Owners of small and middling gardens want the grass kept short without giving up their Saturdays, and without a machine they have to watch. We need a robotic lawn mower that works inside a buried boundary wire, returns to its station, charges and goes out again. Children, pets, hedgehogs, table legs and fallen apples will be in its way. It lives outdoors from March to November, in rain and full sun, and its owner cleans it, carries it by hand and changes the cutting height a few times a year.

We make garden tools and their components. We have a toolroom, moulding, press work, machining, welding, painting, electronics and assembly lines. Suppliers cover castings, forgings, extrusions, rubber, powder metal, springs, motors, bearings and fasteners.

The mower must take our present 20 V pack and fit our present station. EN 50636-2-107 applies.

| Target | Value |
|---|---|
| Volume | 20,000 a year |
| Works cost | at most €210, without pack and station |
| Cutting width | 220 mm |
| Blade drive | 60 W, 3100 rpm |
| Cutting height | 30 to 60 mm or more, steps of at most 7 mm |
| Lawn | 800 m² in two days of 12 h |
| Running time | 70 min a charge |
| Recharge | at most 90 min |
| Slope | 20° |
| Contact force that turns it back | at most 30 N, from any side |
| Blade stop after lifting or pressing stop | at most 2 s |
| Size | at most 700 x 450 x 290 mm |
| Mass with pack | at most 10 kg |
| Pull on the carrying handle | 265 N |
| Protection | IP24 |
| Pack (given) | 76 x 116 x 68 mm, 680 g, 18 V nominal, 4 Ah, slides in endwise |
| Station (given) | prong 76 mm wide, a contact on each side, 163 mm above ground; 21 V, 4 A |

The designer's answer:

**What the lawn asks**

The slope sets the drive. At the 10 kg limit on 20°, gravity pulls 10 x 9.81 x sin 20° = 34 N. Rolling in grass at a coefficient of 0.1 adds 9 N, so the wheels must push 43 N.

The area sets the pace. At 0.33 m/s a 220 mm cut covers 0.33 x 0.22 x 3600 = 261 m² an hour, or about 305 m² a charge. With 90 min on the station, two 12 h days hold nine cycles. That is 2740 m², or 3.4 passes over 800 m², which a random path needs.

**Two driven wheels, and the pack between them**

Two rear wheels drive and steer by their difference in speed, and two casters carry the nose. Driving all four wheels would grip better but adds two gearmotors, which the cost aim won't bear.

The wheels are 203 mm over the lugs. Each needs 43 x 0.1015 / 2 = 2.2 N m. I choose a 45 mm brushless planetary gearmotor rated 2.5 N m, 5 N m peak, at 31 rpm, which gives the 0.33 m/s. With the nose lifted each wheel carries 44 N. Three times that for a kerb is 132 N, against 200 N allowed on the gearbox's ball bearings. The supplier must confirm that rating at the tyre's middle, 31 mm out from the gearbox face.

The pack lies between the motors. Each drive reaches 104 mm inward from its face, and the bay is 88 mm over its walls. With 5 mm gaps the faces stand 306 mm apart, and the mower comes out 406 mm wide. A pack above the motors would sit 67 mm higher and take the room under the controls.

**A cutter that gives way to stones**

A steel bar 220 x 40 x 2 mm weighs 138 g and holds about 29 J at 3100 rpm. All of it can go into whatever it hits. Three loose blades of 35 x 18 x 0.6 mm weigh 2.5 g each and carry about 1.1 J. They swing on pivots at 84 mm radius on a PA6-GF30 disc and fold back. The blades are stamped from stainless 420, hardened and ground.

The disc sits directly on its motor: 0.18 N m x 325 rad/s = 58 W. A belt would add pulleys and bearings for no gain in speed. A turned aluminium hub joins shaft and disc.

A PP shield surrounds the blades, with its rim 5 mm below them and a comb in front that lets grass in. A fixed wall on the chassis guards the sides and rear corners, and fins under the tail keep toes out of the gap between them.

**Cutting height by hand**

Raising the whole chassis would move the wheels, so only the cutting unit moves. An electric lift needs a motor, a driver and a position sensor, and the cost aim rules it out for something set a few times a year.

A knob turns a PA6 drum with a six-start thread of 48 mm lead. Three steel pins in the motor cup follow it, and 300° gives the full 40 mm, from 25 to 65. Eight notches make steps of 5.7 mm. The unit weighs about 1 kg, so lifting it takes 10 N x 48 / 2π = 0.08 N m plus friction. A thread this steep may run back, so a sprung ball in the notches holds it: 7 N on their 45° sides, 24 mm out, resists 0.17 N m.

The PBT-GF30 cup slides in an acetal guide on two rings of lands 36 mm apart. The 0.2 mm of play each side lets a blade tip stand up to 0.4 x 110 / 36 = 1.2 mm off level. I accept that on a lawn; a longer cup would raise the panel.

**Feeling a chair leg from any side**

A nose bumper misses what the flank strikes in a turn. The whole shell therefore floats on four rubber pillars of 1.4 N/mm each, 5.6 N/mm together. A magnet under the bonnet moves over two Hall sensors, set to trip at 4 mm, or 22 N. The shell can go back 14 mm. That stores 0.5 x 5.6 x 14² = 0.55 J, and the moving mower holds 0.5 x 9 x 0.33² = 0.5 J, so if the drive brakes at the trip it should stop before the hard end. Sideways the shell has only 6 mm and may reach its stop. A side push at the rear axle also turns the shell, against 186,000 N mm/rad, and the magnet hardly moves: 1 / 5.6 - 142 x 248 / 186,000 = -0.01 mm/N. The tail needs a second magnet and sensor. Things under 62 mm high, or under 158 mm behind the open tail, pass below the shell and can meet the rigid chassis or a wheel unfelt; how to sense them has to be worked out.

Ball studs snap into the pillars, so the shell comes off without tools. The price is a limited grip: I estimate 28 N wet at full lean, against up to 18 N pulled by a bump low on the nose. A mower picked up by its shell can therefore fall: four such grips hold 112 N, where the handle must bear 265 N. Hand-opened catches with room for the float must tie shell to chassis at 265 N; where they sit, and what takes their pull in shell and cover, has to be worked out.

**One dry room**

The shell has wheel arches, a panel opening and a charging mouth, and it moves, so it can't be the seal. The chassis instead forms a tub, closed by a cover with a silicone cord squeezed 0.9 of 4 mm under 14 screws. Lip seals close the wheel shafts, the blade shaft and the sliding cup.

Lift, bump and stop signals pass through closed walls by magnet. When the nose is lifted the caster stems drop 10 mm and take their ring magnets away from the sensors. The handle is at the tail, though, and tilt sensing that allows 20° slopes lets the rear axle rise 373 x sin 20° = 128 mm before it trips. The tail needs its own sensor for unloaded rear wheels; its place on the rigid drives has to be worked out. The red stop button lies behind the lid, open to the hand. Either of its two channels cuts the gate supply to the upper switches of all three motor bridges, and the shorted windings then brake the disc.

**Moulds at 20,000 a year**

This volume repays steel tools, so one moulding carries many functions. The chassis is PP-GF30: stiff, unharmed by wet grass, and cheap for so large a piece. Shell, cover and most coloured parts are ASA for the sun, and the lid is clear PC, which must be a UV-stabilised grade. End caps and caster forks are PA6-GF30 because they carry concentrated loads. Moulding asks for draft, even walls and rounded inside corners. The cup's tool parts through its axis, so its sliding face needs no draft.

End caps, wheels, tyres, faces and forks are the same left and right, which saves tools.

Gearmotors, blade motor, pack, display, bushes, shaft seals, magnets and screws are bought.

**Power and leads**

The pack holds 18 x 4 = 72 Wh. Over 70 min that allows 62 W on average for everything, so the blade can't run at full load throughout. At 4 A the charge takes 60 min plus the final taper. The bowed contacts stand 73 mm apart, so the 76 mm prong bends each by 1.5 mm.

The long leads run along the tub walls. The blade motor's lead has a loop for 40 mm of travel. The charge lead ends in a sealed M12 plug, so that the shell can be taken away.

**Putting it together and opening it again**

Casters and drives go into the chassis first, the drives from outside. The guide, cutting unit and boards follow from above, then the finished cover and the knob. Hub, shield, disc and blades go on from below, then wheels, pack and door, and last the shell.

The owner changes blades from below with one screw each; a screwdriver through shield and disc locks the rotor. A drive comes out through the side once its lead is unplugged under the cover and its wheel is off.

**Check against the brief**

| Target | Verdict |
|---|---|
| Volume | 80 a day over 250 days, which suits moulding; assembly time has to be worked out |
| Works cost | not costed, which must be done before release; hand height setting, two drives and common left and right parts serve it |
| Cutting width | met, 220 mm |
| Blade drive | met, 60 W motor, 3100 rpm |
| Cutting height | met, 25 to 65 mm in 5.7 mm steps |
| Lawn | to be tested; 3.4 passes by calculation |
| Running time | to be tested; long grass will shorten it |
| Recharge | to be tested; 60 min plus taper |
| Slope | torque met, 2.2 of 2.5 N m; grip doubtful on wet grass, to be tested |
| Contact force | 22 N by calculation from the front; missed from the side at the rear axle until the tail has its sensor, and on things too low for the shell until they are sensed; to be tested from every side |
| Blade stop | to be tested; about 1 s estimated. A lift by the tail leaves the casters loaded, so it rests on the main board's tilt sensing, which trips too late: not met there |
| Size | met, 619 x 406 x 257 mm |
| Mass | not shown; 9 kg is assumed, and the parts must be added up, with catches and tail sensors |
| Handle, 265 N | to be tested |
| IP24, EN 50636-2-107 | to be tested; the blade stop on lifting that the standard asks for is not met at the tail |
| Pack and station | met on the given sizes; docking, and guidance by the two boundary wire pick-ups, to be tested |

Grip is the weakest point. With about two thirds of the weight on the rear tyres, 20° at 10 kg needs a friction coefficient of 43 / 61 = 0.7, which wet grass may not give. The tyres' cleats are therefore of hard TPE, 80 Shore A, and taper to tips about 1.5 mm wide; tips of 3 mm would press into the turf only half as hard. They must be tried on wet turf, which they'll mark more. If they slip, the cleats must grow or more weight must go on the rear wheels. The shell's snap grip comes next, and the blade's 1.2 mm tilt is a trade-off.

**A tail that lifts unnoticed, a shell that lets go**

The model below has no rear lift sensor, no rear bump sensor, no sensing of things too low for the shell and no catches yet. All four needs are missed, and all hold up its release. The trial on wet turf holds up the tyre's mould, and the release too until 20° is shown.

design.py (build123d, millimetres) builds the pieces and their assembly, and ends with product, the parts list, where each made piece names the folder of its shop programs. Its other words: bodies: what moves as one, the first standing still; joins: how the copies of a body hold; joints: a tree, each at 0 in the pose drawn; stops: copies that meet at the end of a range; couples: gears, screws, belts and cables; followers: pushed along until they touch; rolls: how it runs on the floor; springs: their two ends; cables: drawn only; order: each copy with the way it comes from, and how far; show: about six seconds of the product at work; along: threaded on before the wire is fixed; limbs: a latch, tab or flap that bends as part of its piece; yearly: how many are made in a year; spec: the ratings, loads, sizes and flows of such a product; drives: what moves each axis. Part 1 of 4:

FILE: design.py
"""Robotic lawn mower, 220 mm cut, 20 V. The nose points to -y; the origin is on the ground under the middle of the rear axle."""

import functools
import math

from build123d import *


SIDES = (-1, 1)

# Outlines are lists of corners (u, v, radius); those named HALF are mirrored about the middle.

# Inside corners of the mouldings: half the wall between walls, less at the roots of ribs and bosses
CORNER_R, THIN_CORNER_R, ROOT_R, SMALL_ROOT_R = 1.5, 1.2, 0.7, 0.5

# Shell
SHELL_WALL = 3.2
LIP_Z, LIP_RISE = 75, 1.5  # the lower edge has this height at the axle and falls a little toward the nose
BEAD_HALF, BEAD_HIGH = [(0, -506, 700), (91, -501, 180), (180, -467, 36), (202, -168, 3)], 7
HULL_HALF = {  # height: plan of the nose and the upper sides
    50: [(0, -502, 700), (68, -499, 100), (139, -463, 12), (166, -160, 200), (160, 116, 24)],
    260: [(0, -477, 700), (66, -474, 100), (131, -438, 12), (158, -160, 200), (152, 106, 24)],
}
ROOF_ROWS = [  # y; height at the middle, at the crease and at the shoulder; x and height of the edge
    (-520, 187, 183, 168, 126, 153), (-408, 211, 208, 194, 134, 174), (-267, 228, 225, 219, 147, 202), (-140, 236, 234, 231, 157, 222),
    (0, 238, 236, 233, 155, 226), (130, 222, 220, 218, 152, 212),
]
CREASE_X, SHOULDER_X, HULL_EDGE = 64, 98, 9
CHEEK_FACET = [(74, -483, 176), (138, -454, 134), (133, -440, 166)]
JAW_FACET = [(134, -450, 134), (116, -473, 92), (141, -448, 92)]
BROW_FACET = [(-50, -485, 189), (50, -485, 189), (0, -470, 202)]
FLANK_HALF = {  # height: plan of the bumper and the front fenders
    50: [(0, -509, 700), (90, -504, 180), (179, -471, 32), (203, -150, 0)],
    220: [(0, -430, 700), (82, -424, 180), (154, -394, 22), (180, -150, 0)],
}
FLANK_TOP = [(168, -434, 142), (136, -432, 158), (160, -168, 209)]
FLANK_EDGE, FLANK_INNER = 6, (112, 125)  # above that height the flank starts that far from the middle
SCOOP = {  # side wall and outside: (x, y, z) of the ledge's rear end, its front end and the top of the ramp
    "in": [(176, -100, 118), (168, -236, 118), (151, -385, 228)],
    "out": [(216, -100, 98), (208, -266, 98), (191, -415, 208)],
}
NOTCH, NOTCH_Z = [(122, -461), (141, -454), (144, -500), (116, -500)], 97
CHIN_HALF = {50: [(0, -507, 700), (70, -504, 180), (125, -486, 5), (125, -440, 5)], 125: [(0, -503, 700), (70, -500, 180), (122, -482, 5), (122, -444, 5)]}
CHIN_PANEL = {-515: [(47, 96, 6), (88, 52, 1)], -470: [(58, 116, 6), (120, 52, 1)]}
FENDER = {  # x: side profile (y, z, radius)
    62: [(-84, 50, 0), (-78, 190, 120), (-68, 231, 14), (-15, 235, 200), (66, 228, 30), (96, 205, 30), (104, 50, 0)],
    155: [(-170, 50, 0), (-162, 190, 100), (-144, 242, 22), (-30, 250, 300), (76, 242, 34), (111, 208, 34), (119, 50, 0)],
    210: [(-182, 50, 0), (-168, 185, 100), (-146, 224, 26), (-30, 232, 300), (66, 225, 30), (100, 196, 30), (112, 50, 0)],
}
FENDER_SIDE = [(203, -170, 70), (197, -150, 220), (189, 90, 70)]  # it leans in toward the top and toward the tail
FENDER_CROWN, FENDER_EDGE = 24, 5
ARCH = [(-156, 40, 0), (-136, 182, 100), (-118, 218, 20), (-25, 226, 300), (62, 220, 26), (92, 192, 26), (104, 40, 0)]
TAIL_Y, TAIL_Z, TAIL_NOTCH = 45, 158, (72, 190)  # behind and below this the tail is open, and notched round the handle
MOUTH_HALF = [(54, 184, 8), (55, 166, 20), (46, 141, 6)]
PANEL_HALF = [(42, -256, 8), (59, -170, 60), (59, -74, 4), (68, -66, 4), (68, 48, 12)]  # opening over the panel
PANEL_RIM_Z = 218
VALLEYS = [  # the middle of each crease that is rounded outside
    (187, -309, 77), (148, -301, 183), (164, -275, 147), (170, -201, 118),  # over the bead, under the shoulder and round the scoop
    (170, -167, 146), (167, -161, 188), (183, -171, 113), (195, -175, 94), (141, 106, 206),  # up the fender's front and its tail
    (66, -491, 92), (16, -495, 105), (121, -465, 102), (127, -461, 97), (135, -456, 97),  # round the chin and in the notch
]
INNER_CREASES = [  # and inside
    (188, -309, 72), (159, -235, 190), (176, -287, 135), (187, -209, 104),  # behind the bead, the flank and the scoop
    (66, -497, 83), (15, -500, 99), (16, -481, 188), (131, -463, 94), (133, -446, 141), (133, -442, 155), (133, -447, 129),  # behind the chin, the brow, the notch and the jaw
]
TAIL_VALLEY = [(123, 90, 222)], (103, 143)  # the middles, and the x between which it is rounded
CHEEK_CREASE = [(96, -459, 179), (82, -468, 183), (113, -449, 171)], (71, 126)
DECK_RIBS = [(80, y) for y in (-60, -100, -140, -180)]

# Trim, lid, badge and socket
TRIM_WALL, TRIM_SEAT, TRIM_LIFT, SEAM = 2, 1.2, 0.2, 0.4
TRIM_HALF = [(0, -430, 250), (72, -413, 8), (86, -300, 300), (89, -102, 6), (154, -160, 6), (130, -437, 16), (72, -473, 20), (56, -476, 4), (47, -468, 12), (0, -466, 300)]
TRIM_BORDER = (5, 0.6)  # width of the border along its outer edge, and its step
TRIM_SCREWS, TRIM_BOSS_DROP = [(116, -175), (112, -295), (92, -430), (38, -444)], 9
LID_WALL, LID_GAP = 2, 0.3
LID_HALF = [(53, -263, 5), (68, -185, 80), (70, -63, 7)]
LID_ROWS = [(-275, 232, 230), (-215, 250, 240), (-150, 257, 246), (-100, 252, 244), (-50, 242, 240)]  # y, height at the middle and at the side
LID_PIVOT = (-268, 230.5)
LID_EAR_X, LID_EAR_WIDE, LID_LUG_WIDE, LID_LUG_LONG, LID_PIN, LID_SWING = 45.5, 4.6, 4.2, 18, (3, 14), 110
LID_PIN_X = LID_EAR_X - LID_PIN[1] / 2
LID_LUGS = (LID_PIN_X, LID_PIN_X + LID_PIN[1] - LID_LUG_WIDE)
LID_MAGNET, LID_MAGNET_AT = (6, 2), (64.5, -80)
BADGE_Y, BADGE = -408, (66, 19, 2)
SOCKET_WALL, SOCKET_FRAME, SOCKET_BACK_Y = 2.2, 5, -448
SOCKET_FACE = [(-50, -493, 141), (50, -493, 141), (0, -487, 184)]
SOCKET_SCREW, SOCKET_TAB_Z = (16, -436), 174
CONTACT_X, CONTACT_Z, CONTACT_T, CONTACT_WIDE, CONTACT_FOOT, CONTACT_BEND = 32, 163, 0.5, 12, (-7, 7.5), 1.5
CONTACT_LEAF, CONTACT_FLARE = (20, 98), (10.5, 50)  # length and angle to the foot; the crests stand 73 apart, for a prong 76 wide
CONTACT_TAB = (4.8, 10.2)  # push-on tab 4.8 x 0.5, IEC 61210

# Screws and their holes
BIG, SMALL, TINY = 3.9, 2.9, 2.2
PILOT = {BIG: 3.1, SMALL: 2.3, TINY: 1.75}
CLEAR = {BIG: 4.5, SMALL: 3.4, 4: 4.5}
SEALED_HOLE = 4.2  # under an M4 sealing screw

# Wheels
WHEEL_D, TYRE_WIDE, WHEEL_X = 203, 32, 168
AXLE_Z = WHEEL_D / 2
TREAD_R, RIM_R, FACE_R, CAP_R, CAP_TOP, LUGS, SPOKES = 92, 87.6, 76.6, 25, 34, 18, 6
WEB_Z, HUB_Z = (3.5, 6.5), 19.5  # measured from the tyre's inner side
RIM_GROOVE = (82, 84, 0.8)
HUB_D, HUB_HEX, HUB_BOSS_R = 16.4, (20, 8), 13.2  # the steel hub, its hexagon, and the wheel's boss round it
FACE_SCREWS_R, FACE_LEAD_IN = 52, 0.6

# Wheel drives
DRIVE_X, GEARBOX_D, GEARBOX_L, WHEEL_MOTOR_D, WHEEL_MOTOR_L, GEARBOX_PCD = 153, 45, 52, 42, 52, 36
SHAFT_D, SHAFT_END_D, SHAFT_FLATS, PILOT_D, PILOT_H = 12, 10, 8, 24, 2.5
SEAL_OD, SEAL_W, SEAL_SEAT = 22, 7, PILOT_H + 0.7
END_CAP_T, END_CAP_PCD, END_CAP_BORE, END_CAP_RING = 3.5, 72, 52, (53, 2)

# Chassis: only its skirt shows
CHASSIS_WALL, SKIRT_Z, DECK_Z, RIM_Z, SUMP_Z = 3, 42, 107, 150, 55
APRON_END, APRON_LEAN = -118, 3  # its rear edge at the deck; it leans forward below
APRON_HALF = {  # height: plan
    SKIRT_Z: [(0, -483, 700), (95, -476, 120), (169, -442, 30), (186.5, -100, 0)],
    80: [(0, -471, 700), (92, -464, 120), (162, -430, 30), (182, -100, 0)],
    DECK_Z: [(0, -457, 700), (86, -451, 120), (146, -414, 24), (161, -100, 0)],
}
TUB_HALF = [(84, -412, 14), (84, -362, 14), (122, -330, 14), (122, -104, 14), (142, -84, 14), (142, 72, 16)]  # middle of the sealed wall
SUMP_HALF = [(142, -58, 10), (142, 72, 16)]
COVER_SCREWS = [(45, -423), (110, -354), (133, -268), (133, -165), (153, -56), (153, 52), (88, 83)]
COVER_WAYS = (90, 130, 180, 180, 180, 180, 270)  # from each of these screws to the wall
TOWER_Z = 146
WELL_R, WELL_Z, WELL_HOLE, GUIDE_SCREWS_R = 70, 111, 98, 61
GUARD_R, GUARD_Z, GUARD_FRONT, GUARD_GAP = 128, 30, (-296, -272), (72, 84)  # wall round the blade's sides and rear
FIN_Z, FIN_Y, FIN_PITCH, FINS = 33, (-56, -14), 20, 14  # toe guard under the sump
MAIN_SWITCH, ROCKER_HOLE, ROCKER_PANEL, ROCKER_LIP = (96, 46), (19.4, 13), 1.9, 1  # rocker switch 21 x 15

# Battery and door
PACK, PACK_Z, PACK_STEP, PACK_RAILS, PACK_CATCH = (76, 116, 68), 60.2, (54, 20), (64, 6), 82.4
BAY_WIDE, BAY_Z, BAY_Y = 81, (58.5, 130), (-22, 77.3)
TERMINAL_Z, TERMINAL_SCREW = 113, (22, -63)
DOOR_PIVOT, DOOR_Y, DOOR_WALL, KNUCKLE_Z, DOOR_SWING = (-56, 81), 80, 2.5, (92, 119), 112
DOOR_PIN, DOOR_PIN_SEAT, DOOR_DISH = (4, 35), 3.9, (80, 70.5, 17)
DOOR_GASKET = (BAY_WIDE + 9, BAY_Z[1] - BAY_Z[0] + 9, 5, 4)  # outside, width and free thickness
LATCH_X, LATCH_ROOT_Y, LATCH_Y, LATCH_Z, LATCH_BITE = 58, 75, 87, (96, 115), 0.8

# Cover and panel
COVER_WALL, COVER_Z, PANEL_Z = 2.5, 164, 209
HANDLE_Z, HANDLE_PLAN, HANDLE_WALL, HANDLE_FLANGE = (158, 184), (124, 27), 3.5, 8
SEAL_SECTION, SEAL_SQUEEZE, SEAL_NUBS, SEAL_NUB_D = (3.6, 4), 0.9, 24, 5  # the screws and their towers stand outside the seal
CONSOLE_HALF = [(61, -266, 48), (62, -92, 20), (70, -74, 20), (70, 54, 14)]
DISPLAY_Y, DISPLAY, DISPLAY_HOLES, DISPLAY_VIEW, DISPLAY_Z = -142, (80, 36), (75, 31), (64.5, 16), PANEL_Z - COVER_WALL - 7.9  # LCD module 1602
KEY_Y, KEY_PITCH, KEY_D, KEY_HOLE, KEY_PROUD, KEY_WEB, FILM_T = -101, 13, 9, 9.8, 1.5, (1.5, 0.5), 0.2
KEYS = [((k - 2.5) * KEY_PITCH, KEY_Y) for k in range(6)]
KEYMAT_PEG_X, KEYMAT_T, KEYMAT_WALL, KEYMAT_BEAD = 44.5, 1.2, (80, 14.8, 2), 0.8
RAIN_PIN, VENT_AT = (9, 34), (-105, -66)
INLET_AT, INLET_THREAD, INLET_FLANGE, PLUG_THREAD, PLUG_BEND = (0, -332), 16, (20, 4), (12, 8.5), (29, 26)  # M12 panel socket and angled plug

# Stop button
STOP_Y, STOP_PLAN, STOP_TOP, STOP_BEVEL = -22, (112, 48, 6), 254, (8.5, 9)
STOP_TRAVEL, BEZEL_Z, STOP_POST_X, STOP_SENSOR_X, BEZEL_SCREW = 6, 232, 39, 2.5, (30, 35)

# Boards: middle, size and holes
BOARD_T = 1.6
MAIN_AT, MAIN_SIZE, MAIN_HOLES = (0, -97, 132), (232, 74), [(-110, -31), (110, -31), (-110, 31), (110, 31), (0, 0)]
MAIN_PLUGS = {"battery": (-14, 30), "thermistor": (4, 31.5), "charge": (-89, -30), "pack feed": (-101, -25), "right": (-63, 31), "left": (63, 31), "blade": (-34, -30), "blade hall": (-53, -31), "sensor": (48, -31), "panel": (30, 32)}
SENSOR_AT, SENSOR_SIZE, SENSOR_HOLES = (0, -391, 150), (155, 26), [(-48, 0), (48, 0)]
SENSOR_PLUG, LIFT_SENSOR_X, BUMP_SENSOR = (24, 6), 74.5, (8.5, -8.5)  # two bump sensors, ahead of the magnet and either side of it, tell every direction
PANEL_AT, PANEL_SIZE, PANEL_HOLES = (0, -62, 198.1), (84, 114), [(-22, -52.5), (22, -52.5), (-22, -25), (22, -25), (0, 22)]
PANEL_PLUGS = {"main": (16, 8), "display": (0, -11), "rain": (-26, 38)}

# Cutting unit, drawn at its highest; heights of what rises and sinks count from the blades, those of guide, drum and knob from the ground
CUT_D, CUT_HEIGHTS, STEPS, CUT_Y = 220, (25, 65), 8, -205
LIFT = CUT_HEIGHTS[1] - CUT_HEIGHTS[0]
BLADE, BLADE_HOLE, BLADE_R, BLADE_BEVEL = (35, 18, 0.6), 6.2, 84, 20
DISC_R, DISC_SEAT, HUB_PCD, LOCK_HOLE_R, LOCK_HOLE_ANGLE = 95, (6, 8.5), 28, 58, 75
INSERT, INSERT_HEAD = (5.6, 8), (7.9, 1.1)  # headed heat-set insert M4, 6.3 over its knurl
HUB_PILOT_D, HUB_FLANGE, HUB_BOSS, HUB_FLOOR_Z, SET_SCREW_Z = 14, (36, 14), (18, 20), 9, 17  # diameters and the heights of their tops
BLADE_SHAFT_D, BLADE_SHAFT_FLAT, BLADE_MOTOR, BLADE_MOTOR_PCD = 8, 3.5, (57, 62), 40
CUP_R, CUP_Z, CUP_FLOOR, SHIELD_SCREWS_R = 45, (29, 124), 3, 35
LUG_R, LUG_D, LUG_FLANK = 49.3, 7.6, 37  # the cup's three cones carry the lift pins and key it in the guide
LIFT_PIN, LIFT_PIN_Z = (4, 16), 114.5
LIFT_PIN_R = LUG_R - LIFT_PIN[1]  # the pins are pressed in flush
GROOVES = (35, 90, 145, 207.5, 270, 332.5)  # unevenly spaced, so that the drum takes the pins one way only
LIFT_PINS = GROOVES[::2]
SHIELD_R, SHIELD_WALL, SHIELD_RIM = 118, 2.2, -5
COMB_SLOT, COMB_TOP, COMB_ANGLES = 9, 6, range(221, 320, 7)  # grass passes its front, a finger does not
GUIDE_TOP, GUIDE_FLANGE, GUIDE_PLAY = 190.2, 3.8, 0.2
FOOT_LANDS, WAIST_LANDS, WAIST_Z = (10, 55, 125, 170, 230, 310), (72, 108, 190, 250, 290, 350), 147  # the cup bears at the guide's foot and at its waist
WIPER_FLANGE, WIPER_LIP, WIPER_BITE = (110, 2), 6, 0.8
DRUM_R, DRUM_Z, DRUM_FLANGE_R, THREAD_HIGH, THREAD_GAP, THREAD_FLANK, LEAD = 33, (134, 193), 48.6, 2.6, 3.8, 20, 48
THREAD_START = (9, 12, 3.2)  # degrees of each ridge that are left off, degrees of its ramp, and the height of both
KNOB_TURN = 360 * LIFT / LEAD
KNOB_D, KNOB_Z, STEM_D, STEM_FLAT, STEM_Z, COLLAR_Z = 64, (209.8, 229), 12, 4.5, (212, 221), 211.6
STEM_RING, GLAND_D, GLAND_Z = 2, 15.3, (195.4, 198.2)  # the O-ring's cord; it lies on a shoulder of the drum's stem
GLAND_MOUTH_Z, GLAND_LEAD_IN = DRUM_Z[1] + 0.4, (2, 15)  # length and angle
KNOB_STOP_ANGLE, KNOB_STOP_R = -60, (25.9, 28.9)
DETENT_R, DETENT_BALL, DETENT_Z, DETENT_FLOOR = 24, 5, 208.6, 196.5

# Casters
CASTER_AT, CASTER_D, CASTER_WIDE, TRAIL, CASTER_DROP = (100, -395), 76, 26, 22, 10
CASTER_STEM_D, CASTER_AXLE_D, FORK_Z, FORK_GAP, CASTER_TOWER_Z = 10, 8, (79, 94), 29, (97, 134)
LIFT_MAGNET = (10, 20, 5)
FLANGED_BUSH_BORE = 10  # shaft diameter
FLANGED_BUSH_OD = 12  # housing bore
FLANGED_BUSH_L = 15  # length in all, flange included
FLANGED_BUSH_FLANGE = 18  # flange diameter
FLANGED_BUSH_T = 1  # flange thickness
FLANGED_BUSH_CH = 0.8  # length of the lead-in outside

# Shell mounts
MOUNTS, FLOAT, FLOAT_SIDE = [(50, -305), (105, 20)], (-8, 14), 6  # the shell gives forward, rearward and to each side
PILLAR_D, PILLAR_BORE, PILLAR_THROAT, PILLAR_FOOT = 16, 7.6, 5.4, (25, 3)  # 70 Shore A, 1.4 N/mm at the ball
PILLAR_LIP = 6  # the head's top over the ball's centre
PILLAR_MOUTH = (1.7, 30)  # length and angle of the ball's lead-in
PILLAR_BRIDGE = (4.5, 6, 3)  # the ball rests on a bridge across the bore: width, depth under the ball's centre, draft
MOUNT_HIGH, MOUNT_SCREW_Y, MOUNT_BOSS = 43.5, 27.5, (10.5, 17)  # the boss, and the span of its ribs
STUD_Z, BALL_RISE, BALL_D = 205, 9, 8
BALL_Z, MOUNT_OFFSET = STUD_Z - BALL_RISE, sum(FLOAT) / 2
YAW = math.degrees(FLOAT_SIDE / (MOUNTS[1][1] - MOUNTS[0][1]))
MAGNET, BUMP_MAGNET, BUMP_MAGNET_Z = (10, 5), (15, 5), COVER_Z + 5.5

# Springs: wire, outside, active coils, free length, fitted length
STOP_SPRING = (0.8, 11, 10, 52, STOP_TOP - 2.5 - PANEL_Z)
DETENT_SPRING = (0.6, 4.8, 6, 12.5, DETENT_Z - DETENT_BALL / 2 - DETENT_FLOOR)


# Outlines and bodies that several pieces share

def mirrored(half):
    """A whole outline from its right half."""
    return [*half, *((-u, v, r) for u, v, r in reversed(half) if u)]


def rounded(corners, inset=0.0, plane=Plane.XY):
    """A closed outline through corners (u, v, radius), moved in by inset."""
    points = [Vector(c[0], c[1]) for c in corners]
    hand = math.copysign(1, sum(a.cross(b).Z for a, b in zip(points, points[1:] + points[:1])))
    bends = []
    for k, corner in enumerate(corners):
        come, go = (points[k] - points[k - 1]).normalized(), (points[(k + 1) % len(points)] - points[k]).normalized()
        turn = math.atan2(come.cross(go).Z, come.dot(go))
        left = Vector(-come.Y - go.Y, come.X + go.X).normalized()
        tip = points[k] + left * (hand * inset / math.cos(turn / 2))
        radius = max(corner[2] - inset * hand * math.copysign(1, turn), 0.3) if corner[2] else 0
        leg, sag = radius * abs(math.tan(turn / 2)), radius * (1 / math.cos(turn / 2) - 1)
        bends.append([plane.from_local_coords(p) for p in (tip - come * leg, tip + left * math.copysign(sag, turn), tip + go * leg)])
    edges = []
    for bend, after, corner in zip(bends, bends[1:] + bends[:1], corners):
        edges += [Edge.make_three_point_arc(*bend)] if corner[2] else []
        edges.append(Edge.make_line(bend[2], after[0]))
    return Wire(edges)


def level(z):
    return Plane.XY.offset(z)


def across(y):
    """The plane at y, with u = x and v = z."""
    return Plane.XZ.offset(-y)


def along(x):
    """The plane at x, with u = y and v = z."""
    return Plane.YZ.offset(x)


def prism(corners, start, end, draft=0.0, inset=0.0, planes=level):
    """An outline drawn from start to end; it narrows by the draft on the way."""
    lean = abs(end - start) * math.tan(math.radians(draft))
    if not draft:
        return Solid.extrude(Face(rounded(corners, inset, planes(start))), planes(end).origin - planes(start).origin)
    return Solid.make_loft([rounded(corners, inset, planes(start)), rounded(corners, inset + lean, planes(end))], ruled=True)


def oblong(width, length, radius=0.0, x=0.0, y=0.0):
    return [(x + i * width / 2, y + j * length / 2, radius) for i, j in ((-1, -1), (1, -1), (1, 1), (-1, 1))]


def post(d, start, end, x=0.0, y=0.0, draft=0.0, planes=level):
    """A round pin or hole, d across at start; it narrows by the draft toward end."""
    way = planes(end).origin - planes(start).origin
    foot = Plane(planes(start).from_local_coords((x, y)), x_dir=planes(start).x_dir, z_dir=way)
    if not draft:
        return Solid.make_cylinder(d / 2, way.length, foot)
    return Solid.make_cone(d / 2, d / 2 - way.length * math.tan(math.radians(draft)), way.length, foot)


def pilot(screw, mouth, end, x=0.0, y=0.0, planes=level):
    """A moulded hole for a thread-forming screw."""
    return post(PILOT[screw] + 0.12, mouth + math.copysign(1, mouth - end), end, x, y, 0.6, planes)


def turned(profile):
    """A body of revolution about z through corners (r, z) or (r, z, radius)."""
    return Solid.revolve(Face(rounded([(*c, 0)[:3] for c in profile], 0, Plane.XZ)), 360, Axis.Z)


def polar(radius, count, first=0.0):
    return [(radius * math.cos(a), radius * math.sin(a)) for a in (math.radians(first + 360 * k / count) for k in range(count))]


def both(places):
    return [(s * x, *rest) for x, *rest in places for s in SIDES]


def facet(points, inset=0.0):
    """The plane through three points, facing up, lowered by inset."""
    a, b, c = map(Vector, points)
    normal = (b - a).cross(c - a).normalized()
    return Plane(a, z_dir=normal * math.copysign(1, normal.Z)).offset(-inset)


def on_face(shape, test):
    return [e for e in shape.edges() if all(test(e @ t) for t in (0, 0.5, 1))]


def at_level(edges, z):
    return [e for e in edges if all(abs((e @ t).Z - z) < 0.01 for t in (0, 0.5, 1))]


def picked(edges, middles):
    return [min(edges, key=lambda e: (e @ 0.5 - Vector(point)).length) for point in middles]


def softened(body, z, radius):
    """The body with its edges at that height rounded."""
    return body.fillet(radius, at_level(body.edges(), z))


def spun(shape, angles):
    return [shape.rotate(Axis.Z, a) for a in angles]


def rib(a, b, start, end, thick=1.8, draft=0.7):
    """A rib from a to b in plan; thick at start."""
    way = Vector(*b) - Vector(*a)
    middle = (Vector(*a) + Vector(*b)) / 2
    return prism(oblong(way.length, thick), start, end, draft).rotate(Axis.Z, math.degrees(math.atan2(way.Y, way.X))).translate(middle)


def keel(corners, middle, low, high, draft=1.0, planes=level):
    """An outline that is widest at the mould's parting and narrows away from it both ways."""
    lean = math.tan(math.radians(draft))
    return Solid.make_loft([rounded(corners, abs(z - middle) * lean, planes(z)) for z in (low, middle, high)], ruled=True)


def flatted(d, flats, start, end, draft=0.0):
    """A round with two flats, square to x."""
    return post(d, start, end, draft=draft) & prism(oblong(flats, 2 * d), start, end, draft)


def dee(d, flat, start, end, draft=0.0):
    """A round with one flat, that far along x."""
    return post(d, start, end, draft=draft) & prism(oblong(2 * d, 2 * d, 0, flat - d), start, end, draft)


def band(corners, wide, start, end):
    """A wall along an outline."""
    return prism(corners, start, end, inset=-wide / 2) - prism(corners, start, end, inset=wide / 2)


# The skin, right half: each body takes an inset, so that one shape gives both the outside and the room within

LIP_PLANE = Plane((0, 0, LIP_Z), x_dir=(1, 0, 0), z_dir=(0, -math.sin(math.radians(LIP_RISE)), math.cos(math.radians(LIP_RISE))))


@functools.cache
def roof(inset):
    sections = []
    for y, middle, crease, shoulder, edge_x, edge in ROOF_ROWS:
        top = [(0, middle, 500), (CREASE_X, crease, 30), (SHOULDER_X, shoulder, 70), (edge_x, edge, HULL_EDGE), (edge_x + 30, edge - 60, 0), (edge_x + 30, 20, 0)]
        sections.append(rounded(mirrored(top), inset, across(y)))
    return Solid.make_loft(sections)


def roof_z(x, y, inset=0.0):
    return max(point.Z for point, _ in roof(inset).find_intersection_points(Axis((x + 0.01, y, 0), (0, 0, 1))))


def walls(plans, inset):
    return Solid.make_loft([rounded(mirrored(half), inset, level(z)) for z, half in plans.items()], ruled=True)


@functools.cache
def trim_zone(grow):
    """What the trim covers: both shoulders and the band between them."""
    return prism(mirrored(TRIM_HALF), 140, 260, inset=-grow)


def hull(inset):
    with BuildPart() as body:
        add(walls(HULL_HALF, inset))
        split(bisect_by=Plane.YZ)
        for points in (BROW_FACET, CHEEK_FACET, JAW_FACET):
            split(bisect_by=facet(points, inset), keep=Keep.BOTTOM)
        add(roof(inset), mode=Mode.INTERSECT)
        add(trim_zone(SEAM + inset) - roof(inset + TRIM_SEAT), mode=Mode.SUBTRACT)
    return body.part


def flank(inset):
    """Bumper and front fender, with a scoop ahead of the wheel."""
    with BuildPart() as body:
        add(walls(FLANK_HALF, inset * 1.06))
        split(bisect_by=Plane.YZ)
        top = facet(FLANK_TOP, inset)
        split(bisect_by=top, keep=Keep.BOTTOM)
        fillet([e for e in on_face(body.part, lambda p: abs(top.to_local_coords(p).Z) < 0.01) if (e @ 0.5).X > 1 and (e @ 0.5).Y < -200], FLANK_EDGE - inset)
        add(prism(oblong(2 * (FLANK_INNER[0] + inset), 600, 0, 0, -300), FLANK_INNER[1] - inset, 280), mode=Mode.SUBTRACT)
        shifts = [Vector(-1, way, -1.15) * inset for way in (0, -0.4, -0.4)]
        sections = []
        for corners in SCOOP.values():
            a, b, c = (Vector(p) + shift for p, shift in zip(corners, shifts))
            face = Plane(a, x_dir=b - a, z_dir=(b - a).cross(c - a))
            ledge, ramp = face.to_local_coords(b), face.to_local_coords(c)
            sections.append(rounded([(0, 0, 0), (ledge.X, 0, 6 + inset), (ramp.X, ramp.Y, 0), (0, ramp.Y, 0)], 0, face))
        add(Solid.make_loft(sections, ruled=True), mode=Mode.SUBTRACT)
        add(prism([(x, y, 2) for x, y in NOTCH], NOTCH_Z - inset, 170, -4, -inset), mode=Mode.SUBTRACT)
    return body.part


def chin(inset):
    with BuildPart() as body:
        loft([Face(rounded(mirrored(half), inset * 1.08, across(y))) for y, half in CHIN_PANEL.items()], ruled=True)
        add(walls(CHIN_HALF, inset), mode=Mode.INTERSECT)
        split(bisect_by=Plane.YZ)
    return body.part


def bead(inset):
    """The rim along the lower edge."""
    steps = ((-4, -0.4), (BEAD_HIGH - inset * 0.7, 0), (BEAD_HIGH + 6 - inset * 0.7, 10))
    with BuildPart() as body:
        loft([Face(rounded(mirrored(BEAD_HALF), step + inset, LIP_PLANE.offset(z))) for z, step in steps], ruled=True)
        split(bisect_by=Plane.YZ)
    return body.part


@functools.cache
def fender(inset):
    with BuildPart() as body:
        loft([Face(rounded(profile, inset * 1.1, along(x))) for x, profile in FENDER.items()], ruled=True)
        crown = list(FENDER)[1]
        fillet([e for e in on_face(body.part, lambda p: abs(p.X - crown) < 0.01) if (e @ 0.5).Z > 60], FENDER_CROWN - inset)
        side = facet(FENDER_SIDE, inset)
        split(bisect_by=side, keep=Keep.BOTTOM)
        fillet([e for e in on_face(body.part, lambda p: abs(side.to_local_coords(p).Z) < 0.01) if (e @ 0.5).Z > 60], FENDER_EDGE - inset)
    return body.part


def blended(body, middles, ends):
    """The body with one crease rounded, short of the corners in which it ends."""
    (_, y, z), (near, far) = middles[0], ends
    zone = prism(oblong(far - near, 80, 0, (near + far) / 2, y), z - 20, z + 30)
    patch = body & zone
    return body - zone + patch.fillet(CORNER_R, picked(patch.edges(), middles))


@functools.cache
def skin(inset):
    with BuildPart() as body:
        add([hull(inset), flank(inset), chin(inset), bead(inset), fender(inset)])
        fillet(picked(body.edges(), INNER_CREASES if inset else VALLEYS), CORNER_R)
    return blended(body.part, *(CHEEK_CREASE if inset else TAIL_VALLEY))


# Shell and what it carries

def arch():
    return prism(ARCH, 168, 300, -3, planes=along)


def tail_opening():
    half, top = TAIL_NOTCH
    notch = prism(mirrored([(half + 2, TAIL_Z - 8, 0), (half, top, 8)]), TAIL_Y + 40, 250, planes=across)
    return prism([(TAIL_Y - 10, 30, 0), (TAIL_Y, TAIL_Z, 12), (250, TAIL_Z, 0), (250, 30, 0)], -5, 300, planes=along) + notch


def mouth(start, end, inset=0.0, draft=0.0):
    return prism(mirrored(MOUTH_HALF), start, end, draft, inset, across)


def mouth_opening(start=-505):
    return mouth(start, -470, -0.55 + (start + 505) * math.tan(math.radians(1)), 1)


def panel_opening(inset=0.0, low=PANEL_RIM_Z):
    return prism(mirrored(PANEL_HALF), low, 262, -1, inset)


def trim_bosses():
    """x, y and the height of the foot of each boss on the right."""
    return [(x, y, round(roof_z(x, y) - TRIM_BOSS_DROP)) for x, y in TRIM_SCREWS]


def badge_plane():
    front, back = (Vector(0, y, roof_z(0, y) + 0.3) for y in (BADGE_Y - 8, BADGE_Y + 8))
    return Plane((front + back) / 2, x_dir=(1, 0, 0), z_dir=Vector(1, 0, 0).cross(back - front))


def lid_pin_hole():
    return post(LID_PIN[0], LID_EAR_X - 3, LID_EAR_X + 16, *LID_PIVOT, planes=along)


def lid_catch_z():
    return round(roof_z(*LID_MAGNET_AT), 1)


def mount_boss(x, y):
    """It takes a ball stud; its four ribs meet the mount's housing at the end of the shell's travel."""
    boss, span = MOUNT_BOSS
    with BuildPart() as body:
        add([post(boss, STUD_Z, 260, draft=-0.6), *spun(rib((-span / 2, 0), (span / 2, 0), STUD_Z, 260, 1.6, -0.6), (0, 90))])
        fillet([e for e in body.edges(Select.NEW) if STUD_Z + 1 < (e @ 0.5).Z < 259], ROOT_R)
    return body.part.translate((x, y))


def on_roof(edge):
    """Whether an edge of what hangs in the shell runs along the roof."""
    z = (edge @ 0.5).Z
    return abs((edge @ 0).Z - (edge @ 1).Z) < 0.7 * edge.length and abs(z - PANEL_RIM_Z) > 0.01 and z > SOCKET_TAB_Z + 2


def shell_room():
    """The room under the skin."""
    # from its roof hang cups for the trim, bosses for the socket, the magnets and the mounts, a rib under the hinge and the rim of the panel opening
    hanging = [*(post(11, z - 2, 250, x, y, -1) for x, y, z in trim_bosses()), *(mount_boss(x, y) for x, y in MOUNTS)]
    hanging.append(rib((LID_EAR_X, LID_PIVOT[0] + 8), (LID_EAR_X, LID_PIVOT[0] - 22), PANEL_RIM_Z - 3, 240, 1.8, -0.7))
    hanging += [post(6.5, SOCKET_TAB_Z, 250, *SOCKET_SCREW, -1), rib(SOCKET_SCREW, (SOCKET_SCREW[0], SOCKET_SCREW[1] + 14), 215, SOCKET_TAB_Z + 1, 2.4)]
    hanging += [post(BUMP_MAGNET[0] + 3.4, BUMP_MAGNET_Z, 250, 0, SENSOR_AT[1], -0.6), prism(mirrored(PANEL_HALF), PANEL_RIM_Z, 262, -2, -1.8)]
    with BuildPart() as room:
        add(skin(SHELL_WALL))
        fillet([e for e in on_face(room.part, lambda p: p.Y > 100 and p.Z > 210) if (e @ 0.5).X > 1], CORNER_R)
        add(hanging, mode=Mode.SUBTRACT)
        fillet([e for e in room.edges(Select.NEW) if (e @ 0.5).X > 0.1 and on_roof(e)], SMALL_ROOT_R)
        add(post(LID_MAGNET[0] + 4, lid_catch_z() - 1.5, lid_catch_z() - 4.4, *LID_MAGNET_AT, 1), mode=Mode.SUBTRACT)
    return room.part


@functools.cache
def half_shell():
    with BuildPart() as shell:
        add(skin(0))
        add(shell_room(), mode=Mode.SUBTRACT)
        split(bisect_by=LIP_PLANE)
        # on the roof: ears for the lid, the badge's pad and the small ribs beside the lid
        (py, pz), foot = LID_PIVOT, round(roof_z(LID_EAR_X, LID_PIVOT[0])) - 2
        ear = prism([(py - 4.4, foot, 0), (py + 4.2, foot, 0), (py + 4, pz + 4, 3.8), (py - 4, pz + 4, 3.8)], LID_EAR_X - 4, LID_EAR_X + 4, planes=along)
        features = [ear & prism(oblong(LID_EAR_WIDE + 0.2, 12, 0, LID_EAR_X, py), foot, pz + 5, 1), prism(oblong(22, 15, 0, 11), -2.4, 0).moved(badge_plane().location)]
        features += [prism(oblong(10, 3.4, 1.2, x, y), roof_z(x, y) - 1.2, roof_z(x, y) + 3.6, 10) for x, y in DECK_RIBS]
        add(features)
        holes = [arch(), tail_opening(), mouth_opening(), panel_opening(low=PANEL_RIM_Z - 1), lid_pin_hole(), post(LID_MAGNET[0] + 0.1, lid_catch_z() - 0.2 - LID_MAGNET[1], 250, *LID_MAGNET_AT)]
        holes += [cut for x, y, z in trim_bosses() for cut in (post(7.2, z, 260, x, y, -1), post(CLEAR[SMALL], z - 3, z + 1, x, y))]
        holes.append(pilot(SMALL, SOCKET_TAB_Z, SOCKET_TAB_Z + 21, *SOCKET_SCREW))
        holes += [softened(post(4.5, STUD_Z - 1, top, x, y, 0.6), top, ROOT_R) for (x, y), top in zip(MOUNTS, (roof_z(*MOUNTS[0]) - 3, 234))]
        end = roof_z(0, SENSOR_AT[1]) - 4.5
        holes += [post(BUMP_MAGNET[0] + 0.1, BUMP_MAGNET_Z - 1, BUMP_MAGNET_Z + BUMP_MAGNET[1], 0, SENSOR_AT[1]), softened(post(BUMP_MAGNET[0] - 1, BUMP_MAGNET_Z, end, 0, SENSOR_AT[1], 0.6), end, CORNER_R)]
        add(holes, mode=Mode.SUBTRACT)
    return shell.part


def make_shell():
    with BuildPart() as shell:
        add(half_shell())
        mirror(about=Plane.YZ)
    return shell.part


def make_trim():
    under, (border, step) = TRIM_SEAT - TRIM_LIFT, TRIM_BORDER
    field = prism(mirrored([(70, -85, 0), *TRIM_HALF[4:]]), 140, 260, inset=border)
    with BuildPart() as trim:
        add(trim_zone(0).split(Plane.YZ) & roof(under - TRIM_WALL - step))
        add(prism(oblong(400, 500, 0, 0, -300), 150, 255) - field - roof(under - TRIM_WALL), mode=Mode.SUBTRACT)
        add(roof(under), mode=Mode.SUBTRACT)
        add([post(6, z, 250, x, y, -1) & roof(0) for x, y, z in trim_bosses()])
        add([post(PILOT[SMALL], z - 1, z + 7.2, x, y) for x, y, z in trim_bosses()], mode=Mode.SUBTRACT)
        mirror(about=Plane.YZ)
    return trim.part


def lid_body(inset, radius=0.0):
    dome = Solid.make_loft([rounded(mirrored([(0, crown, 120), (44, (crown + side) / 2 + (crown - side) / 4, 20), (80, side - (crown - side) / 2, 0), (80, 200, 0)]), inset, across(y)) for y, crown, side in LID_ROWS])
    with BuildPart() as body:
        add(dome)
        add(prism(mirrored(LID_HALF), 218, 262, 7, inset - 1.5), mode=Mode.INTERSECT)
        if radius:
            fillet(body.edges(Select.NEW), radius)
    return body.part


def lid_lug(x):
    """One cheek of the right hinge fork, from x outward. It runs back into the lid's skin; its heel meets the crowned bonnet when the lid is open."""
    y, z = LID_PIVOT
    profile = [(y - 3.6, z - 3.6, 3.4), (y + 5.5, z - 3.6, 0), (y + LID_LUG_LONG, z, 0), (y + LID_LUG_LONG, z + 6, 0), (y - 1 - 0.05 * x, z + 7, 0.8)]
    return prism(profile, x - 1, x + LID_LUG_WIDE + 1, planes=along) & keel(oblong(LID_LUG_WIDE, 50, 0, x + LID_LUG_WIDE / 2, y), z, z - 5, z + 9, 1.2)


def make_lid():
    seat, core = lid_catch_z() + 0.6, lid_body(LID_WALL / 2)
    with BuildPart() as lid:
        add(lid_body(0))
        add(lid_body(LID_WALL, LID_WALL / 2), mode=Mode.SUBTRACT)
        # ribs behind the hinge forks, and bosses for the magnets that keep it shut
        inner, outer = ([rib((s * (x + LID_LUG_WIDE / 2), LID_PIVOT[0]), (s * (x + LID_LUG_WIDE / 2), LID_PIVOT[0] + 30), 246, 222, 2.8) & core for s in SIDES] for x in LID_LUGS)
        add([*inner, *(post(LID_MAGNET[0] + 2.2, seat, 260, x, y, -1) & core for x, y in both([LID_MAGNET_AT]))])
        fillet(lid.edges(Select.NEW), SMALL_ROOT_R)
        add(outer)
        add(roof(-LID_GAP), mode=Mode.SUBTRACT)
        lugs = [lid_lug(x) - core for x in LID_LUGS]
        add([*lugs, *(lug.mirror(Plane.YZ) for lug in lugs)])
        add([post(LID_PIN[0] + 0.25, s * (LID_PIN_X - 1), s * (LID_PIN_X + LID_PIN[1] + 1), *LID_PIVOT, planes=along) for s in SIDES], mode=Mode.SUBTRACT)
        add([cut for x, y in both([LID_MAGNET_AT]) for cut in (post(LID_MAGNET[0] + 0.1, seat - 1, seat + LID_MAGNET[1], x, y), post(LID_MAGNET[0] - 1.5, seat, seat + 4, x, y))], mode=Mode.SUBTRACT)
    return lid.part


def make_badge():
    with BuildPart() as badge:
        with BuildSketch():
            RectangleRounded(BADGE[0], BADGE[1], 3)
        extrude(amount=BADGE[2])
    return badge.part


def socket_face(offset=0.0):
    return facet(SOCKET_FACE, offset)


def socket_pocket(inset=0.0):
    """It narrows toward its floor, and its corners stay round."""
    floor_y, rim = SOCKET_BACK_Y - SOCKET_WALL - inset, SOCKET_FRAME - 0.6 + inset
    narrow = rim + (floor_y + 500) * math.tan(math.radians(3))
    floor = [(x, z, max(r, narrow + CORNER_R)) for x, z, r in mirrored(MOUTH_HALF)]
    return Solid.make_loft([rounded(mirrored(MOUTH_HALF), rim, across(-500)), rounded(floor, narrow, across(floor_y))], ruled=True)


def make_socket():
    with BuildPart() as socket:
        add(mouth(-500, -478, -0.2, 1).split(socket_face(4), Keep.TOP))  # frame
        add(mouth(-500, SOCKET_BACK_Y, SOCKET_FRAME - 0.6 - SOCKET_WALL, 3))
        fillet([e for e in socket.edges(Select.NEW) if abs(socket_face(4).to_local_coords(e @ 0.5).Z) < 0.01], ROOT_R)
        split(bisect_by=socket_face(), keep=Keep.BOTTOM)
        add(socket_pocket(), mode=Mode.SUBTRACT)
        fillet(on_face(socket.part, lambda p: abs(p.Y - SOCKET_BACK_Y + SOCKET_WALL) < 0.01), SOCKET_WALL / 2)
        chamfer(socket.faces().filter_by(lambda f: (f.normal_at() - socket_face().z_dir).length < 0.01).edges(), 1)
        x, y = SOCKET_SCREW  # tab for the two screws
        add(prism(oblong(2 * x + 12, 3.2, 0, 0, SOCKET_TAB_Z - 1.45), SOCKET_BACK_Y - 1, y + 5, 0.7, planes=across))
        fillet(socket.edges(Select.NEW), THIN_CORNER_R)
        add([post(CLEAR[SMALL], SOCKET_TAB_Z - 5, SOCKET_TAB_Z + 2, s * x, y) for s in SIDES], mode=Mode.SUBTRACT)
        add([post(6.5, SOCKET_BACK_Y - 1, SOCKET_BACK_Y + 6.5, s * CONTACT_X, CONTACT_Z, 1, across) for s in SIDES])  # bosses for the contacts, and slots for their tabs
        fillet(socket.edges(Select.NEW), ROOT_R)
        add([post(PILOT[SMALL], SOCKET_BACK_Y - 4, SOCKET_BACK_Y + 8, s * CONTACT_X, CONTACT_Z, planes=across) for s in SIDES], mode=Mode.SUBTRACT)
        add([prism(oblong(2.4, CONTACT_TAB[0] + 0.3, 0, s * (CONTACT_X + CONTACT_FOOT[0] + 0.6), CONTACT_Z), SOCKET_BACK_Y - 4, SOCKET_BACK_Y + 1, planes=across) for s in SIDES], mode=Mode.SUBTRACT)
    return socket.part


def make_charge_contact():
    """A bowed leaf whose tip is tucked toward the socket's wall; its own tab takes the lead, so that no current passes the screw."""
    (heel, knee), (tab, long), t, r = CONTACT_FOOT, CONTACT_TAB, CONTACT_T, CONTACT_BEND
    path = [Vector(heel, -long), Vector(heel, t / 2), Vector(knee, t / 2)]
    for length, angle in (CONTACT_LEAF, CONTACT_FLARE):
        path.append(path[-1] + Vector(*polar(length, 1, angle)[0]))
    ways = [(b - a).normalized() for a, b in zip(path, path[1:])]
    sides = {s: [] for s in SIDES}
    for point, come, go in zip(path, ways[:1] + ways, ways + ways[-1:]):
        mitre, turn = Vector(-come.Y - go.Y, come.X + go.X) / (1 + come.dot(go)), come.cross(go).Z
        for s, side in sides.items():
            corner = point + mitre * (s * t / 2)
            side.append((corner.X, corner.Y, 0 if come == go else r if s * turn > 0 else r + t))
    with BuildPart() as contact:
        add(prism(sides[1] + sides[-1][::-1], -CONTACT_WIDE / 2, CONTACT_WIDE / 2, planes=along))
        add([prism(oblong(CONTACT_WIDE, 2 * (r + 1), 0, s * (CONTACT_WIDE + tab) / 2, heel), -long - 1, 1) for s in SIDES], mode=Mode.SUBTRACT)
        Cylinder(CLEAR[SMALL] / 2, 4, mode=Mode.SUBTRACT)
    return contact.part


# Wheels: z points outward from the tyre's inner side

SPOKE_ANGLES = [90 + 360 * k / SPOKES for k in range(SPOKES)]
FACE_SCREWS = polar(FACE_SCREWS_R, 3, 90)
RIM_TOP = TYRE_WIDE - 1


def hub_body():
    """The outside of the steel hub."""
    (flats, thick), middle = HUB_HEX, (WEB_Z[0] + HUB_Z) / 2
    return post(HUB_D, WEB_Z[0], HUB_Z) + prism([(x, y, 2) for x, y in polar(flats / math.sqrt(3), 6)], middle - thick / 2, middle + thick / 2)


def hub_bore(start, end):
    return flatted(SHAFT_END_D + 0.1, SHAFT_FLATS + 0.1, start, end)


def make_wheel_hub():
    """The wheel is moulded round it; the nut clamps it against the shaft's shoulder, steel on steel"""
    with BuildPart() as hub:
        add(hub_body())
        add(hub_bore(0, HUB_Z + 1), mode=Mode.SUBTRACT)
    return hub.part


def make_wheel():
    (low, high), (inner, outer, deep), r = WEB_Z, RIM_GROOVE, THIN_CORNER_R
    with BuildPart() as wheel:
        add(turned([(0, low), (FACE_R + 3.1, low, r + 2.5), (FACE_R + 3.4, RIM_TOP - 2.6, r), (RIM_R - 2.9, RIM_TOP - 2.6, r), (RIM_R - 2.6, 0), (RIM_R, 0), (RIM_R - 0.3, RIM_TOP),
                    (FACE_R + 0.9, RIM_TOP, 0.8), (FACE_R + 0.6, high, r), (HUB_BOSS_R + 0.2, high, CORNER_R), (HUB_BOSS_R - 0.1, HUB_Z - 3), (HUB_BOSS_R - 2, HUB_Z), (0, HUB_Z)]))
        add(spun(rib((HUB_D / 2 + 1, 0), (FACE_SCREWS_R - 7, 0), high - 1, HUB_Z, 2.2), SPOKE_ANGLES))
        fillet([e for e in wheel.edges(Select.NEW) if (e @ 0.5).Z < HUB_Z - 0.1], ROOT_R)
        add([hub_body(), turned([(inner, RIM_TOP), (inner + 0.3, RIM_TOP - deep), (outer - 0.3, RIM_TOP - deep), (outer, RIM_TOP)])], mode=Mode.SUBTRACT)
        add([post(CLEAR[SMALL], 0, high + 1, x, y) for x, y in FACE_SCREWS], mode=Mode.SUBTRACT)
    return wheel.part


def make_tyre():
    with BuildPart() as tyre:
        add(turned([(RIM_R, 0), (TREAD_R, 0), (TREAD_R - 0.5, TYRE_WIDE, 2), (RIM_R - 3, TYRE_WIDE), (RIM_R - 3, RIM_TOP), (RIM_R - 0.3, RIM_TOP)]))
        side = [(TREAD_R - 2, 0, 0), (AXLE_Z, 0, 0), (AXLE_Z - 0.6, TYRE_WIDE - 2.5, 4), (TREAD_R - 2, TYRE_WIDE - 1, 0)]
        plan = [(TREAD_R - 3, -2.5, 0), (AXLE_Z + 1, -0.8, 0), (AXLE_Z + 1, 0.8, 0), (TREAD_R - 3, 2.5, 0)]  # sharp cleats that bite into wet turf, 80 Shore A
        add(spun(prism(side, -4, 4, planes=across) & prism(plan, 0, TYRE_WIDE, 0.6), [360 * k / LUGS for k in range(LUGS)]))
    return tyre.part

def spoke(inset):
    def section(x, top, wide):
        return rounded([(-wide, HUB_Z - 4, 0), (wide, HUB_Z - 4, 0), (5, top - 4, 0), (4, top, 0), (-4, top, 0), (-5, top - 4, 0)], inset, along(x))
    dip = Plane((CAP_R + 13, 0, TYRE_WIDE), z_dir=(-1, 0, 2)).offset(-inset)  # it falls toward the hub
    return Solid.make_loft([section(CAP_R - 3, TYRE_WIDE + 0.5, 11), section(FACE_R + 2, TYRE_WIDE - 1.5, 14)], ruled=True).split(dip, Keep.BOTTOM)


def make_wheel_face():
    base, foot = HUB_Z + 0.5, WEB_Z[1]
    with BuildPart() as face:
        add(turned([(FACE_R - 2.2, foot), (FACE_R - FACE_LEAD_IN, foot), (FACE_R, foot + FACE_LEAD_IN), (FACE_R - 0.3, RIM_TOP, 0.4), (FACE_R - 2.2, RIM_TOP, 0.4), (FACE_R - 2.45, base)]))
        add(turned([(CAP_R + 1.2, base), (CAP_R + 3.4, base), (CAP_R + 2.8, TYRE_WIDE - 3.5, 1), (CAP_R + 0.4, TYRE_WIDE - 3.5), (CAP_R + 0.2, base + 2.5), (CAP_R + 1.2, base + 2.5)]))
        between = turned([(CAP_R + 1.8, base), (FACE_R - 1.2, base), (FACE_R - 1.2, 40), (CAP_R + 1.8, 40)])
        hollow = turned([(CAP_R + 3.5, base - 1), (FACE_R - 2.55, base - 1), (FACE_R - 2.9, 40), (CAP_R + 3.9, 40)])
        room = spoke(1.9) & hollow
        add(spun((spoke(0) & between) - room.fillet(1, room.edges() - at_level(room.edges(), base - 1)), SPOKE_ANGLES))
        add([post(5.6, foot, TYRE_WIDE - 1, x, y, -0.6) for x, y in FACE_SCREWS])
        add([pilot(SMALL, foot, foot + 16, x, y) for x, y in FACE_SCREWS], mode=Mode.SUBTRACT)
    return face.part


def make_hub_cap():
    top = CAP_TOP
    with BuildPart() as cap:
        add(turned([(0, top), (12, top - 0.6, 40), (CAP_R - 0.2, top - 3.5, 2.5), (CAP_R, HUB_Z + 2.97), (CAP_R + 0.6, HUB_Z + 2.97), (CAP_R + 0.6, HUB_Z + 1.6), (CAP_R - 0.2, HUB_Z),
                    (CAP_R - 1.5, HUB_Z), (CAP_R - 1.9, top - 4.9, 1), (12, top - 2.4, 40), (0, top - 1.8)]))
    return cap.part


# Chassis

TUB, SUMP = mirrored(TUB_HALF), mirrored(SUMP_HALF)
PARTING_Z = DECK_Z - CHASSIS_WALL / 2
END_CAP_SCREWS = polar(END_CAP_PCD / 2, 4, 45)
GUIDE_SCREWS = polar(GUIDE_SCREWS_R, 4, 45)


def on_board(at, places):
    return [(at[0] + x, at[1] + y) for x, y in places]


APRON_BACK = Plane((0, APRON_END, DECK_Z), x_dir=(1, 0, 0), z_dir=(0, math.cos(math.radians(APRON_LEAN)), -math.sin(math.radians(APRON_LEAN))))


def apron(inset):
    """Deck and skirt round the blade."""
    return Solid.make_loft([rounded(mirrored(half), inset * 1.1, level(z - inset * {SKIRT_Z: 1, DECK_Z: 1}.get(z, 0.4))) for z, half in APRON_HALF.items()], ruled=True)


def sump(inset):
    return prism(SUMP, DECK_Z + inset - 1, SUMP_Z + inset, 1, inset - 0.9)


def well(inset):
    return post(2 * (WELL_R + 2 - inset), DECK_Z - 1 - inset, WELL_Z - inset, 0, CUT_Y, 8)


def bay(inset=0.0):
    low, high = BAY_Z
    return prism(oblong(BAY_WIDE, high - low, 3, 0, (low + high) / 2), BAY_Y[1] + 1, BAY_Y[0], 0.55, inset, across)


def terminal_window():
    return prism(oblong(31, 9, 1, 0, TERMINAL_Z + 4), BAY_Y[0] + 1, BAY_Y[0] - 5, planes=across)


def towers():
    """x, y, height and screw of each boss that stands on the deck."""
    return [*((x, y, TOWER_Z, BIG) for x, y in both(COVER_SCREWS)), *((x, y, MAIN_AT[2], SMALL) for x, y in on_board(MAIN_AT, MAIN_HOLES)),
            *((x, y, SENSOR_AT[2], SMALL) for x, y in on_board(SENSOR_AT, SENSOR_HOLES))]


def tower_lines(long):
    """From each cover screw toward the wall."""
    ends = [(x + dx, y + dy) for (x, y), way in zip(COVER_SCREWS, COVER_WAYS) for dx, dy in polar(long, 1, way)]
    return list(zip(both(COVER_SCREWS), both(ends)))


def drive_bore(s):
    return post(END_CAP_BORE, s * (TUB_HALF[-1][0] - 6), s * (DRIVE_X + 1), 0, AXLE_Z, -0.6, along)


def tower_core(x, y, top, screw, grow=0.0):
    end = top - 3.5 * screw - 3 + grow
    return softened(post(1.5 * screw + grow, DECK_Z - 4, end, x, y, 0.6), end, ROOT_R)


def caster_bore(x, y):
    low, high = CASTER_TOWER_Z
    middle = (low + high) / 2
    r, seat = FLANGED_BUSH_OD / 2, FLANGED_BUSH_L
    return turned([(0, low - 1), (r, low - 1), (r, low + seat), (5.7, low + seat), (5.5, middle), (5.7, high - seat), (r, high - seat), (r, high + 1), (0, high + 1)]).translate((x, y))


def guard():
    """A wall round the blade's sides and rear, lower than the skirt, and fins under the sump that let grass out and keep toes away."""
    top, (near, far), (narrow, wide) = DECK_Z - 2, FIN_Y, GUARD_GAP
    ring = turned([(GUARD_R - 1.7, top), (GUARD_R - 0.95, GUARD_Z), (GUARD_R + 0.95, GUARD_Z), (GUARD_R + 1.7, top)]).translate((0, CUT_Y))
    ring &= prism([(GUARD_FRONT[0], top + 1, 0), (GUARD_FRONT[1], GUARD_Z - 1, 0), (0, GUARD_Z - 1, 0), (0, top + 1, 0)], -2 * GUARD_R, 2 * GUARD_R, planes=along)
    ring -= prism(mirrored([(wide, GUARD_Z - 1, 0), (narrow, SUMP_Z, 8)]), CUT_Y, 0, planes=across)
    fin = prism([(near, SUMP_Z + 1, 0), (near + 14, FIN_Z, 4), (far - 6, FIN_Z, 4), (far, SUMP_Z + 1, 0)], -2, 2, planes=along) & rib((0, near - 1), (0, far + 1), SUMP_Z + 1, FIN_Z - 1, 2.6)
    return [ring, *(fin.translate(((k - (FINS - 1) / 2) * FIN_PITCH, 0)) for k in range(FINS))]


def ledge(s):
    """It runs under one of the pack's rails and guides the pack sideways, with a lead-in at the bay's mouth."""
    edge, wall, (front, rear) = PACK_STEP[0] / 2 + 0.25, BAY_WIDE / 2 + 1, BAY_Y
    plan = [(s * edge, front - 1, 0), (s * wall, front - 1, 0), (s * wall, rear - 2, 0), (s * (edge + 5), rear - 2, 0), (s * edge, rear - 12, 0)]
    return prism(plan, *BAY_Z) & prism(oblong(2 * BAY_WIDE, 3.4, 0, 0, PACK_Z + PACK[2] - PACK_RAILS[1] - 1.9), front - 2, rear, 0.55, planes=across)


def bay_room():
    """The bay, less the ledges and the two runners on which the pack lies level."""
    with BuildPart() as room:
        add(bay())
        fillet(on_face(room.part, lambda p: p.Y < BAY_Y[0] + 0.01), ROOT_R)
        add([ledge(s) for s in SIDES], mode=Mode.SUBTRACT)
        fillet(room.edges(Select.NEW), ROOT_R)
        add([prism(oblong(3, BAY_Y[1] - BAY_Y[0], 0, s * 28, sum(BAY_Y) / 2 - 3), BAY_Z[0] - 1, PACK_Z) for s in SIDES], mode=Mode.SUBTRACT)
    return room.part


def chassis_ribs():
    """Round the caster towers and the cutting unit's seat, across the sump and under the deck; and the forks that hold the cables."""
    (cx, cy), root, under = CASTER_AT, DECK_Z - CHASSIS_WALL + 1, DECK_Z - CHASSIS_WALL - 6
    lines = [(cx + 7, cy, cx + 30, cy, DECK_Z + 16), (cx, cy - 7, cx, cy - 30, DECK_Z + 16), (cx - 7, cy, cx - 15.5, cy, DECK_Z + 24), (30, CUT_Y - 64, 62, -372, DECK_Z + 8)]
    lines += [(68, CUT_Y + j * 13, 121.5, CUT_Y + j * 30, DECK_Z + 8) for j in SIDES]
    lines += [(104 + dx, y - 4, 104 + dx, y + 4, DECK_Z + 15) for dx in (-4, 4) for y in (-300, -205, -150)]
    ribs = [rib((s * a, b), (s * c, d), root, top, 2.2) for s in SIDES for a, b, c, d, top in lines]
    ribs += [rib((s * 43, y), (s * (TUB_HALF[-1][0] - 1.5), y), SUMP_Z + 2, SUMP_Z + 18, 2.2) for s in SIDES for y in (-16, 28)]
    return ribs + [rib((a, y), (b, y), root, under, 2.2) & apron(CHASSIS_WALL / 2) for a, b, y in ((-170, 170, -340), (-170, 170, -300), (-170, -76, CUT_Y), (76, 170, CUT_Y))]
